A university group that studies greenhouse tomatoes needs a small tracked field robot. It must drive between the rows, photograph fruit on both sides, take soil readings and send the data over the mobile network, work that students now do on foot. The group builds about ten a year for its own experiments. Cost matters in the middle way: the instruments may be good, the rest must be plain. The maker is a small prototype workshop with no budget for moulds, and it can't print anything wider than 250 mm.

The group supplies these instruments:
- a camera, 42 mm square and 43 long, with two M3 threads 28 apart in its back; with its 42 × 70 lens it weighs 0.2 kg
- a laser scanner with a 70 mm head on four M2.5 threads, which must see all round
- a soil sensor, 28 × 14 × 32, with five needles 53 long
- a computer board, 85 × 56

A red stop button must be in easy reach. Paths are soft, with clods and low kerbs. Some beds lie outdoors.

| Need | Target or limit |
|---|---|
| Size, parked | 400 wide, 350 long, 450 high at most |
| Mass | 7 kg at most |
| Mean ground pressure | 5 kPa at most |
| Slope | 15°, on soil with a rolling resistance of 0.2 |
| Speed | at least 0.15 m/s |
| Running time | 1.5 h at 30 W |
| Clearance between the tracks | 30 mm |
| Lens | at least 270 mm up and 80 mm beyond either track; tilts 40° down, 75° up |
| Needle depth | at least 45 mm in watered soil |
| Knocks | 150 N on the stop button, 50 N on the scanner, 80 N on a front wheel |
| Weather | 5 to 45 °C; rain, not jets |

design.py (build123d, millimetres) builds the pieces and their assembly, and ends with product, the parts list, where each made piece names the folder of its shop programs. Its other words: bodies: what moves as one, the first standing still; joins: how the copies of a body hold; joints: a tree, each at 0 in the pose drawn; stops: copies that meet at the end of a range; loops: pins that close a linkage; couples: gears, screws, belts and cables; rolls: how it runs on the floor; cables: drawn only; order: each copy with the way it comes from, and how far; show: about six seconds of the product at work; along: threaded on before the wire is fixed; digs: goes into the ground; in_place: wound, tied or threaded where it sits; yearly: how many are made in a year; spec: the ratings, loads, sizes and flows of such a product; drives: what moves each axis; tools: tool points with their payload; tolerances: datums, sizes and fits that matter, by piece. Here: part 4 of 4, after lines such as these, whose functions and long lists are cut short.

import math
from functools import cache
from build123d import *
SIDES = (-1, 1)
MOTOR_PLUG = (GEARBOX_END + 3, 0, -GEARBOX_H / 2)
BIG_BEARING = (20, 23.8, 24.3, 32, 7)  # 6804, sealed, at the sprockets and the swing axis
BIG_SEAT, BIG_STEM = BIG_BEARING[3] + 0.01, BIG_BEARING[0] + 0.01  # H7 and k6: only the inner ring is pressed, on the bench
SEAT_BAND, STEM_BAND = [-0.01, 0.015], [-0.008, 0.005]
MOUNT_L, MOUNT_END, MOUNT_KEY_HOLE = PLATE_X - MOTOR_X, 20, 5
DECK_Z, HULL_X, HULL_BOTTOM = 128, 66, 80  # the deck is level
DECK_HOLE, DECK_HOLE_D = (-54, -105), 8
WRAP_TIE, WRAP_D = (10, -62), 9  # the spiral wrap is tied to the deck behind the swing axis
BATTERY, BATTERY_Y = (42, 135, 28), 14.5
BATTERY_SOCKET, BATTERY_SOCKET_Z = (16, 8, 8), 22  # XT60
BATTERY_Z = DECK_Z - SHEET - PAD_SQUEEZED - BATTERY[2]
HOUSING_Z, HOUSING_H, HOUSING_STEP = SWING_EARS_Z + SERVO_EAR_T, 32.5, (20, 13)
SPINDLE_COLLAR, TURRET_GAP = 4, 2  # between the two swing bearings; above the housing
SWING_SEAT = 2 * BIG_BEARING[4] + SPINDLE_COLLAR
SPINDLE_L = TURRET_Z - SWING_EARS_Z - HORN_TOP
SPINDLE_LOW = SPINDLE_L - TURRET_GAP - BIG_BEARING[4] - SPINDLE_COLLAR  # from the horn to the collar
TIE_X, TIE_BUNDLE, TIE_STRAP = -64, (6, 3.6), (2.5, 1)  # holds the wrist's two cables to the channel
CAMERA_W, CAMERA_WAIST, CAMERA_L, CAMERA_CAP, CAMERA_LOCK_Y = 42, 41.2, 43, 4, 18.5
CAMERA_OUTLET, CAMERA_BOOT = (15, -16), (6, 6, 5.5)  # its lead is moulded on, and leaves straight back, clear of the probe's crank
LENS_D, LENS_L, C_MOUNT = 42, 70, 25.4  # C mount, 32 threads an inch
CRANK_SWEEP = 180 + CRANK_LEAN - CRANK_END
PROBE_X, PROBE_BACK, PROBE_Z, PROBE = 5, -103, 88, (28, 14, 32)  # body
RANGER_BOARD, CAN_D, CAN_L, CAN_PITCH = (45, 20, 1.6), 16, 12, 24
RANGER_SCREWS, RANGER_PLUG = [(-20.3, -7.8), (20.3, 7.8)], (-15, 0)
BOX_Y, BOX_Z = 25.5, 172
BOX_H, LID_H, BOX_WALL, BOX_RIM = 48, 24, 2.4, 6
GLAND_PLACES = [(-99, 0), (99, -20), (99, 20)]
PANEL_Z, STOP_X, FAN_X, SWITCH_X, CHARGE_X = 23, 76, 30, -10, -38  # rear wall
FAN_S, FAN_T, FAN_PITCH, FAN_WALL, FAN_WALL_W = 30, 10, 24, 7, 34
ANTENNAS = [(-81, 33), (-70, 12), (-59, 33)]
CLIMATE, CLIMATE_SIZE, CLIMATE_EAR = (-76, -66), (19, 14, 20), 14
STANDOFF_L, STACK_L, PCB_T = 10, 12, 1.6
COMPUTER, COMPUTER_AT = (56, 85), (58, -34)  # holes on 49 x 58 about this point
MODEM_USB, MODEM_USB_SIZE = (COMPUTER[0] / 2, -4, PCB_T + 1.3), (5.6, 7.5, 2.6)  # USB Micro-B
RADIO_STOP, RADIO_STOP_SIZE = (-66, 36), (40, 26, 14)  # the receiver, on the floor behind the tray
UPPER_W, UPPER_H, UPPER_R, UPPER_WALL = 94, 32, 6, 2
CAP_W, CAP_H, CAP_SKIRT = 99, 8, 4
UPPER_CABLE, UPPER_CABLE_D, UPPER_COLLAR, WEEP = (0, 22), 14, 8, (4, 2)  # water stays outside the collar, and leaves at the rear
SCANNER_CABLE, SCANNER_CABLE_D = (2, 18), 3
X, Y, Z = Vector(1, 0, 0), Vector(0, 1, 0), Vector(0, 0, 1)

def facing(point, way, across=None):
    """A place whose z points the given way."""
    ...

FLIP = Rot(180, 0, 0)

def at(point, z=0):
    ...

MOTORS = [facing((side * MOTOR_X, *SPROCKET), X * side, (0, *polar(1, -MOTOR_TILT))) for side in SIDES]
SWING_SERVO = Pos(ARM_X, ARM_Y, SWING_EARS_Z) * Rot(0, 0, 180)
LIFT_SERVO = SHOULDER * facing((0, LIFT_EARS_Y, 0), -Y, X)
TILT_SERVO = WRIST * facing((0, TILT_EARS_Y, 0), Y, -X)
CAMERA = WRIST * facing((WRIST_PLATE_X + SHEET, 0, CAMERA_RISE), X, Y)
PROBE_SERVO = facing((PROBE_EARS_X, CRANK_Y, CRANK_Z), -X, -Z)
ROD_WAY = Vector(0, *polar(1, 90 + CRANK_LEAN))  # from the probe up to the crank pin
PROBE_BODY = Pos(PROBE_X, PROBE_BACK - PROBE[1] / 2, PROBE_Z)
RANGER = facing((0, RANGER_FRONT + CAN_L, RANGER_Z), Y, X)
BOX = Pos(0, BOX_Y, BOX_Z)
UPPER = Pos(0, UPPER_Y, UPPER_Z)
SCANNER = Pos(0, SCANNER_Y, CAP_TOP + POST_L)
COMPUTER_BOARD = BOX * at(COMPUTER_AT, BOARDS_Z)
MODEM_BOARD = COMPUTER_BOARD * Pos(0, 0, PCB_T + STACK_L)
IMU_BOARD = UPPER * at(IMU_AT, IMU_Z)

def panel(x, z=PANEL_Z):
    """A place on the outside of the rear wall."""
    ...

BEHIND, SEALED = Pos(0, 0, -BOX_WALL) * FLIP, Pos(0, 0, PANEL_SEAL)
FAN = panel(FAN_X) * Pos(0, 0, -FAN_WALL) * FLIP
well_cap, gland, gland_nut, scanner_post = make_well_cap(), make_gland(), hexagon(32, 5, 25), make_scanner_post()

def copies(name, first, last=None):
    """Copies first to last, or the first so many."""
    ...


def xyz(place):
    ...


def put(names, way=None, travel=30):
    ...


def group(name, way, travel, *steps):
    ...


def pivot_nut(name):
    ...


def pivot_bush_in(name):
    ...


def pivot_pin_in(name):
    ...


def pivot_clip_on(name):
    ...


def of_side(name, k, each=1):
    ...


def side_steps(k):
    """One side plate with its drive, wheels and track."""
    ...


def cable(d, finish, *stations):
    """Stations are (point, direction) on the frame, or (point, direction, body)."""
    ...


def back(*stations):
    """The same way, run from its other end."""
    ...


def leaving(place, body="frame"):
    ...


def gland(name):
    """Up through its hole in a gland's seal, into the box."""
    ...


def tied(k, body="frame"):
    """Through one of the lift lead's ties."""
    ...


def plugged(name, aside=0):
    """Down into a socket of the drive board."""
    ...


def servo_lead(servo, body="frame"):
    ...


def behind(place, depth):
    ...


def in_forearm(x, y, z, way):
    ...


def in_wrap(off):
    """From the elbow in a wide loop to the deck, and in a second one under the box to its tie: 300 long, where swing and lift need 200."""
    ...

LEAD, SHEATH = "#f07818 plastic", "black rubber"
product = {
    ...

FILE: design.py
    # Rails, all from the drive board:
    #   11.1 V, 15 A fuse: battery, main switch; U9 reports the voltage. The keyed socket takes only the 12.6 V 2 A CC/CV charger, through a 3 A fuse and a blocking diode.
    #   Drive rail, 11.1 V, 6 A at rated loads and 15.6 A with all six motors stalled, behind the 16 A relay K1; the stop button and the radio stop's contact lie in series in its coil circuit, and each cuts tracks and servos.
    #   Both stops and the watchdog U3 also clear the latch U2: K1 stays out until the operator has the computer restart it.
    #   5 V 5 A (U1): computer, and through it modem, camera and scanner (USB); fan. 3.3 V 0.3 A (U4): logic, encoders, sensors.
    # Loads and inputs:
    #   Track motors: bridges U5 and U6, limited to 2.4 A; one six-core cable each, with the Hall encoder. The worms need no brake output.
    #   Servos: a 3 A resettable fuse and a three-core lead each, on the drive rail; bus buffer U7. They wake limp and report their angles; the tracks run only with the probe up.
    #   Soil probe: fail-safe RS-485 port U8, and 11.1 V through its own 0.5 A fuse, apart from the drive rail; four cores. Climate and inertial sensors: I2C, four cores each.
    #   Radio stop: 11.1 V from ahead of K1 through its own 0.5 A fuse, and its contact, which opens on a press and on a lost signal; four cores.
    #   Ranger, encoders and the stop signal: inputs of the computer, by a 40-way ribbon, pin for pin.
    #   Modem: 5 V from the header, data by a USB lead of its own; its serial jumpers stay open, as pins 8 and 10 carry the servo bus.
    # Leads come with their plugs, and pass the glands' holes before the split glands close round them. Plugs on leads aren't drawn
    "cables": [
        cable(6, SHEATH, ((0, BATTERY_Y + BATTERY[1] / 2 + BATTERY_SOCKET[1] - 1, BATTERY_Z + BATTERY_SOCKET_Z), Y), ((30, 111, 120), X), ((80, 84, 122), (1, -1, 0.2)), *gland("battery"), ((72, 46, 230), -X), *plugged("battery")),

        cable(5, SHEATH, leaving(MOTORS[0] * facing(MOTOR_PLUG, X)), ((-92, 34, 92), (-0.1, 0.1, 1)), *gland("left motor"), ((-92, 28, 222), (1, -1, 0)), *plugged("left motor")),
        cable(5, SHEATH, leaving(MOTORS[1] * facing(MOTOR_PLUG, X)), ((92, 36, 92), (0.1, 0.1, 1)), *gland("right motor"), ((70, 32, 236), (-1, -0.2, 0)), ((-55, 3, 232), -X), *plugged("right motor")),
        cable(WRAP_D, "#d8cfc4 plastic", *in_wrap(0)),
        # The wrist's two leads have their slack for the tilt ahead of the forearm's tie: the servo's in a bow above the channel, the camera's in a loop under the servo
        cable(2, LEAD, servo_lead(TILT_SERVO, "wrist"), in_forearm(-25, -10, 8, (-0.2, 1)), in_forearm(-42, -6, 23, (-1, 0)), in_forearm(-51, -6, 12, (0.2, -1)),
              in_forearm(TIE_X, 1.8, -4.8, (-1, 0)), in_forearm(-90, 0, -13, (-0.6, -1)), *in_wrap(-2),
              ((34, -50, 131), (1, 1, 0)), ((80, -8, 136), (1, 0.8, 0.2)), *gland("tilt servo"), ((74, -20, 230), (-1, -0.4, 0)), ((-40, -41, 226), -X), *plugged("tilt servo")),
        cable(3.5, "#1c48c8 plastic", leaving(CAMERA * at(CAMERA_OUTLET, -CAMERA_BOOT[2]) * FLIP, "wrist"), ((30, -94, 211), (0.1, 0, -1), "wrist"),
              ((17, -97, 197), -X, "wrist"), ((4, -99, 206), (-0.4, 0, 1), "wrist"),
              in_forearm(-14, 20, -12, (-1, 0.7)), in_forearm(-28, 18.5, -2.5, (-1, 0.6)), in_forearm(TIE_X, -1.2, -4.2, (-1, 0)), in_forearm(-74, -1.2, -4.2, (-1, 0)), in_forearm(-90, -2.5, -16, (-0.4, -1)), *in_wrap(1.5),
              ((32, -46, 134), (1, 1, 0)), ((78, -2, 138), (1, 0.6, 0.2)), *gland("camera"), ((96, 28, 220), (-0.1, 1, 0.2)), ((66, 72, 220), (-1, 0.2, -0.2)), ((40, 62, 207), (-0.2, -1, -0.3)), (COMPUTER_BOARD * Pos(-19, 54, 13), -Y)),
        cable(2, LEAD, servo_lead(SWING_SERVO), ((-52, -108, 147), (-1, 0.3, 0)), ((-70, -84, 148), (-0.3, 1, 0)), ((-94, 0, 140), (-0.2, 1, 0)), *gland("swing servo"), ((-88, -14, 217), (0.6, -1, 0)), *plugged("swing servo")),
        # The lift servo's lead hangs 105 long between its two ties, where the swing needs 85
        cable(2, LEAD, servo_lead(LIFT_SERVO, "turret"), ((2, -92, 219), (1, 0.8, -0.1), "turret"), ((9, -80, 217.5), Y, "turret"), tied(0, "turret"), ((-14, -68, 204), (0, 0.4, -1)), ((4, -63, 194), (1, -0.1, 0)),
              ((24, -86, 192), (0.1, -1, 0.2)), ((18, -107, 200), (-0.7, -0.6, 0)), tied(1), ((20, -106, 170), (0.6, 0.5, -1)), ((32, -68, 146), (0.3, 1, -0.4)), ((84, -14, 139), (1, 1, 0.1)), *gland("lift servo"),
              ((72, -24, 227), (-1, -0.4, 0)), ((-26, -41, 222), -X), *plugged("lift servo")),
        cable(2, LEAD, servo_lead(PROBE_SERVO), ((95, -95, 142), Y), ((103, -16, 138), Y), *gland("probe servo"), ((74, -28, 224), (-1, -0.4, 0)), ((-10, -43, 219), -X), *plugged("probe servo")),
        cable(3.5, SHEATH, leaving(PROBE_BODY * facing((-PROBE[0] / 2 - 4, 0, PROBE[2] - 7), -X), "probe"), ((-36, -104, 92), (-0.4, 0.3, -1)), ((-46, -75, 66), Y), ((-50, -40, 95), (0, 0.6, 1)), ((-50, 8, 124), (-0.1, 0.5, 1)),
              ((-82, 24, 136), -X), *gland("soil probe"), ((-76, 10, 219), (1, -0.6, 0)), ((-30, -28, 220), (1, -0.8, 0)), *plugged("soil probe")),
        cable(2.5, SHEATH, leaving(RANGER * at(RANGER_PLUG, RANGER_BOARD[2] + 3)), ((-30, -111, 109), (-1, 0.2, 0)), ((*DECK_HOLE, DECK_Z - 5), Z), ((*DECK_HOLE, DECK_Z + 1), Z), ((-53, -88, 144), (-0.1, 1, 0.1)),
              ((-82, 8, 142), (-0.6, 1, 0)), *gland("ranger"), ((-68, 12, 223), (1, -0.6, 0)), ((-20, -26, 224), (1, -0.8, 0)), *plugged("ranger")),
        cable(2, SHEATH, leaving(BOX * at(CLIMATE) * facing((0, CLIMATE_SIZE[1] / 2, -12), Y)), ((-80, -8, 150), (-0.3, 1, -0.5)), ((-90, 12, 145), (-0.6, 1, 0)), *gland("climate sensor"), ((-70, 6, 226), (1, -0.6, 0)),
              ((-8, -25, 227), (1, -0.8, 0)), *plugged("climate sensor")),
        cable(SCANNER_CABLE_D, SHEATH, leaving(SCANNER * Pos(4, 6, -4) * FLIP), ((4, 14, 303), (-0.2, 1, -1)), *[(UPPER * at(SCANNER_CABLE, UPPER_H + CAP_H + z), -Z) for z in (3, -4)], (UPPER * at(UPPER_CABLE, 3) * Pos(2.5, 0, 0), -Z), (UPPER * at(UPPER_CABLE, -4) * Pos(2.5, 0, 0), -Z),
              ((30, 60, 226), (1, 0.7, -0.3)), ((52, 66, 212), (1, -0.4, -0.4)), (COMPUTER_BOARD * Pos(-1, 54, 13), -Y)),
        cable(2, SHEATH, leaving(IMU_BOARD * Pos(0, 6, PCB_T + 4)), ((-1, 11, 270), Y), (UPPER * at(UPPER_CABLE, 3) * Pos(-2.5, 0, 0), -Z), (UPPER * at(UPPER_CABLE, -4) * Pos(-2.5, 0, 0), -Z), ((4, -8, 230), -Y), *plugged("inertial sensor")),
        *[cable(1.2, "grey plastic", behind(panel(*p), 12), ((-30 + 4 * k, 66 + 2 * k, 228 + 2 * k), (1, -0.3, 0.1)), ((58, 21 - 6 * k, 224), (1, -0.5, -0.3)), (MODEM_BOARD * Pos(17, 22 - 6 * k, PCB_T + 1.5), -Z)) for k, p in enumerate(ANTENNAS)],
        cable(5, "red plastic", behind(panel(SWITCH_X) * SEALED, 25), ((-14, 64, 206), (-0.3, -1, 0.8)), ((-23, 48, 220), (-0.3, -1, 0)), *plugged("main switch")),
        cable(3, "red plastic", behind(panel(CHARGE_X) * SEALED, 16.5), ((CHARGE_X, 70, 203), (0, -1, 0.6)), ((CHARGE_X, 47, 216), -Y), *plugged("charger")),
        cable(2, "yellow plastic", behind(panel(STOP_X) * SEALED, 34), ((62, 62, 190), -X), ((-30, 58, 196), (-1, -0.1, 0.3)), ((-52, 45, 218), (-0.2, -1, 0)), *plugged("stop button")),
        cable(2.5, "yellow plastic", leaving(BOX * at(RADIO_STOP, BOX_WALL + RADIO_STOP_SIZE[2])), ((-69, 49, 216), -Y), *plugged("radio stop")),
        *[cable(1.2, f"{colour} plastic", leaving(FAN * facing((0, 1.25 * side, 1), X) * Pos(0, 0, FAN_S / 2)), ((2, 84, 210 + side), (-1, -0.6, 0.6)), ((-54 + side, 50, 222), (-0.6, -1, 0)), *plugged("fan", 1.25 * side))
          for side, colour in zip(SIDES, ("red", "black"))],
        cable(3, "red plastic", *back(*plugged("computer supply")), ((45, 16, 220), (1, -0.5, 0)), ((96, -13, 215), (0.3, -1, -0.8)), ((102, -26, 199), (-0.3, -0.6, -0.6)), (COMPUTER_BOARD * Pos(COMPUTER[0] / 2, -22, PCB_T + 1.5), -X)),
        cable(1, "grey plastic", *back(*plugged("computer")), ((26, BOX_Y + COMPUTER_AT[1], 224), X), (MODEM_BOARD * Pos(-24.5, 0, PCB_T + 8.5), -Z)),
        cable(3, SHEATH, leaving(MODEM_BOARD * facing(MODEM_USB, X)), (MODEM_BOARD * Pos(MODEM_USB) * Pos(10, 0, 0), X), ((112, 4, 206), Y), ((112, 48, 203), Y), ((88, 73, 202), -X),
              (COMPUTER_BOARD * Pos(-1, 54, 5), -Y)),
    ],
    "order": [
        put("Hull-1"), put(copies("Lower deck nut", 7), -Z, 10), put(copies("Upper deck nut", 6), Z, 10), put("Grommet-1", Z, 10), put("Battery pad-1", -Z, 10),
        *[{"put": of_side("Hull bolt", k, 2), "path": [[-side * 71, 0, 0], [0, 0, -50]]} for k, side in enumerate(SIDES)],
        *[put(of_side(name, k, 2), X * side, 70) for k, side in enumerate(SIDES) for name in ("Hull nut, thread lock", "Inner plate nut, thread lock", "Inner plate washer")],
        put(copies("Swing stand", 2), Z), put(copies("Deck screw, thread lock", 4), Z, 10),
        *group("swing drive", Z, 60, put("Swing housing-1"),
               *group("spindle", Z, 25, put("Spindle-1"), *[put([f"Swing bearing {part} ring-{k + 1}" for part in ("inner", "outer")], Z * side, 12) for k, side in enumerate(SIDES)]),
               put("Keeper screw, thread lock-1", X, 8), put(["Servo case-1", "Servo output-1"], -Z, 25), put(copies("Swing servo washer", 4), -Z, 10), put(copies("Swing servo screw, thread lock", 4), -Z, 10)),
        put(copies("Housing screw, thread lock", 2), -X, 10), put(copies("Housing screw, thread lock", 3, 4), X, 10),
        *group("probe drive", ROD_WAY, 45, put("Probe bracket-1"), put(["Servo case-4", "Servo output-4"], -X), put(copies("Servo screw", 9, 12), X, 12), put(copies("Servo washer", 9, 12), -X, 8), put(copies("Servo nut", 9, 12), -X, 8),
               *group("crank", -X, 10, put("Probe crank-1"), pivot_nut("crank pin"), pivot_pin_in("crank pin")), put(copies("Horn screw, thread lock", 9, 12), -X, 8),
               *group("probe rod", -X, 10, put("Probe rod-1"), pivot_bush_in("crank pin"), pivot_bush_in("probe pin")), pivot_clip_on("crank pin"), put("Park pad-2", Z, 10)),
        put(copies("Deck screw, thread lock", 5, 7), Z, 8),
        *group("probe slide", -Z, 140, put(["Rail-1", "Carriage-1"]), put("Probe arm-1", -X), put(copies("Rail screw, thread lock", 2), -X, 13),
               put(["Soil probe-1", "Probe needles-1"], -Y), put(copies("Probe screw, thread lock", 2), -Y)),
        put(copies("Carriage screw, thread lock", 4), X, 8), pivot_pin_in("probe pin"),
        *group("ranger", -Z, 30, put("Ranger holder-1"), put(["Ranger board-1", *copies("Ranger can", 2), *copies("Ranger mesh", 2)], Y), put(copies("Ranger screw", 2), Y, 10)),
        put(copies("Holder screw", 2), -Z, 10),
        *group("battery", -Z, 60, put("Battery cradle-1"), put("Battery-1", Z, 40)), put(copies("Cradle screw, thread lock", 4), -Z, 10),
        *group("turret", Z, 10, put("Turret-1"), pivot_nut("rod foot"), pivot_bush_in("shoulder")), put(copies("Turret screw, thread lock", 4), Z, 30),
        put(["Servo case-2", "Servo output-2"], Z, 40), put(copies("Servo screw", 4), Y, 12), put(copies("Servo washer", 4), -Y, 8), put(copies("Servo nut", 4), -Y, 8), put("Park pad-1", Z, 10),
        *group("link", Z, 45, put("Lift link-1"), pivot_nut("shoulder"), pivot_bush_in("near elbow"), pivot_bush_in("far elbow")), put(copies("Horn screw, thread lock", 4), -Y, 8), pivot_pin_in("shoulder"),
        *group("forearm", Z, 60, put("Forearm frame-1"), put(copies("Forearm nut", 2), Y, 8), put(copies("Forearm nut", 3, 4), -Y, 8),
               *group("wrist", X, 60, put("Wrist bracket-1"), pivot_nut("wrist"), put("Camera-1", X), put(copies("Camera screw, thread lock", 2), -X, 8), put(["Lens-1", "Lens glass-1"], X),
                      put(["Servo case-3", "Servo output-3"], Z, 30), put(copies("Servo screw", 5, 8), -Y, 12), put(copies("Servo washer", 5, 8), Y, 8), put(copies("Servo nut", 5, 8), Y, 8)),
               put(copies("Horn screw, thread lock", 5, 8), Y, 8), *group("forearm plate", -Y, 10, put("Forearm plate-1"), pivot_bush_in("wrist")),
               *group("near elbow", -Y, 10, put("Near elbow plate-1"), pivot_nut("near elbow")), put(copies("Near elbow screw, thread lock", 2), -Y, 10), pivot_pin_in("wrist"),
               *group("far elbow", Y, 10, put("Far elbow plate-1"), pivot_nut("far elbow"), pivot_nut("rod head")), put(copies("Far elbow screw, thread lock", 2), Y, 8)),
        *[pivot_pin_in(name) for name in ("near elbow", "far elbow", "rod head")],
        *group("levelling rod", Y, 10, put("Levelling rod-1"), pivot_bush_in("rod foot"), pivot_bush_in("rod head")), pivot_pin_in("rod foot"), pivot_clip_on("rod head"),
        {"put": ["Cable tie-1", "Wrap tie-1", *copies("Lead tie", 2)], "in_place": "tied"},
        *side_steps(0), *side_steps(1),
        *[put(of_side(name, k, 2), X * side, 15) for k, side in enumerate(SIDES) for name in ("Outer plate washer", "Outer plate nut, thread lock")],
        *group("main box", Z, 120, put("Main box-1"), put(copies("Lid insert", 4) + copies("Tray insert", 4), Z, 10), *[put(of_side("Box insert", k, 2), X * side, 10) for k, side in enumerate(SIDES)],
               *[put([f"Cable gland-{k + 1}", f"Gland gasket-{k + 1}", f"{name} lead seal-1"], -Z, 10) for k, name in enumerate(("Sensor", "Arm", "Power"))],
               *[{"put": [f"Gland nut-{k + 1}"], "path": [[0, 0, 15], [-math.copysign(10, x), 0, 0], [0, 0, 35]]} for k, (x, _) in enumerate(GLAND_PLACES)], put("Vent filter-1", Z, 10),
               put(copies("Climate insert", 2), -Z, 10), put("Climate sensor-1", -Z), put(copies("Climate screw", 2), -Z, 10),
               put(["Stop button body-1", "Stop button gasket-1", "Stop button head-1"], Y, 15), put("Stop button nut-1", -Y, 12), put("Stop button contacts-1", -Y, 5),
               put(["Main switch-1", "Switch gasket-1"], Y), put(["Charge socket-1", "Charge socket gasket-1"], Y), put("Charge socket nut-1", -Y, 20), put("Charge socket cap-1", Y, 10),
               {"put": copies("Antenna socket", 3), "path": [[0, -14, 0], [0, 0, 45]]}, put(copies("Antenna gasket", 3), Y, 10), put(copies("Antenna nut", 3), Y, 10),
               put(copies("Fan insert", 4), -Y, 8), put(["Fan frame-1", "Fan rotor-1"], -Y, 5), put(copies("Fan screw", 4), -Y, 16), put("Fan filter-1", -Z, 40), put("Radio stop receiver-1", Z),
               *group("tray", Z, 50, put("Board tray-1"), put(copies("Board standoff", 4) + copies("Computer standoff", 4), Z, 10), put(copies("Board standoff nut", 4) + copies("Computer standoff nut", 4), -Z, 10)),
               put(copies("Tray screw", 4), Z, 10), put(["Drive board-1", "Computer-1"], Z, 40),
               put(copies("Board screw", 4) + copies("Modem standoff", 4), Z, 10), put("Modem-1", Z), put(copies("Modem screw", 4), Z, 10)),
        *[put(of_side("Box screw", k, 2), X * side, 10) for k, side in enumerate(SIDES)],
        put("Lid gasket-1", Z),
        *group("lid", Z, 30, put("Main lid-1"),
               *group("upper box", Z, 10, put("Upper box-1"), put("Inertial sensor-1", Z), put(copies("Sensor screw", 2), Z, 10)),
               *group("upper lid", Z, 10, put("Upper lid-1"), put(copies("Upper insert", 4), -Z, 10), put("Scanner grommet-1", Z, 10),
                      *group("scanner", Z, 10, put(["Scanner base-1", "Scanner head-1"]), put(copies("Scanner post", 4), -Z, 10)), put(copies("Post screw", 4), -Z, 10)),
               put(copies("Upper screw", 4), -Z, 45)),
        put(copies("Lid screw", 4), Z, 35), put(copies("Well cap", 4), Z, 10), put(["Antenna-1", "Antenna-3"], Y, 10), put("Antenna-2", Y, 20),
    ],
    "show": [
        {"move": {"left drive": 720, "right drive": 720, "scan": 720}, "seconds": 1.4, "steady": True},
        {"move": {"lift": 90, "probe crank": round(CRANK_SWEEP), "scan": 1440}, "seconds": 1.4},
        {"move": {"swing": -90, "tilt": 35, "scan": 2160}, "seconds": 1.2},
        {"move": {"swing": -180, "tilt": -25, "probe crank": 0, "scan": 2880}, "seconds": 1.2},
        {"move": {"swing": 0, "tilt": 0, "scan": 3600}, "seconds": 1.4},
        {"move": {"lift": 0, "left drive": 1440, "right drive": 1440, "scan": 4320}, "seconds": 1.4},
    ],
    "tolerances": {
        "Motor mount": {"features": [{"at": [0, BIG_SEAT / 2, MOUNT_L - BIG_BEARING[4] / 2], "size": SEAT_BAND}]},
        "Swing housing": {"features": [{"at": [0, BIG_SEAT / 2, HOUSING_H - SWING_SEAT / 2], "size": SEAT_BAND}]},
        "Drive hub": {"features": [{"at": [0, BIG_STEM / 2, MOUNT_L - BIG_BEARING[4] / 2], "size": STEM_BAND}]},
        "Spindle": {"features": [{"at": [0, BIG_STEM / 2, z], "size": STEM_BAND} for z in (SPINDLE_LOW - BIG_BEARING[4] / 2, SPINDLE_L - TURRET_GAP - BIG_BEARING[4] / 2)]},
    },
    "spec": {
        "size": [330, 300, 344], "grams": 5000, "volts": 11.1, "watts": 30, "run_hours": 1.5, "use": "vehicle, outdoor", "celsius": [5, 45],
        "loads": [
            {"on": "Lens-1", "newtons": 21, "way": [0, 0, -1], "at": xyz(CAMERA * Pos(0, 0, CAMERA_L + LENS_L - 5))},  # the tilt servo gives way at this
            {"on": "Probe needles-1", "newtons": 30, "way": [0, 0, 1]},  # the robot's front lifts at this
            {"on": "Stop button head-1", "newtons": 150, "way": [0, -1, 0]},
            {"on": "Scanner base-1", "newtons": 50, "way": [0, 1, 0]},
            {"on": "Wheel-1", "newtons": 80, "way": [0, 0.7, 0.7]},  # a kerb, at three times a side's weight
        ],
    },
}
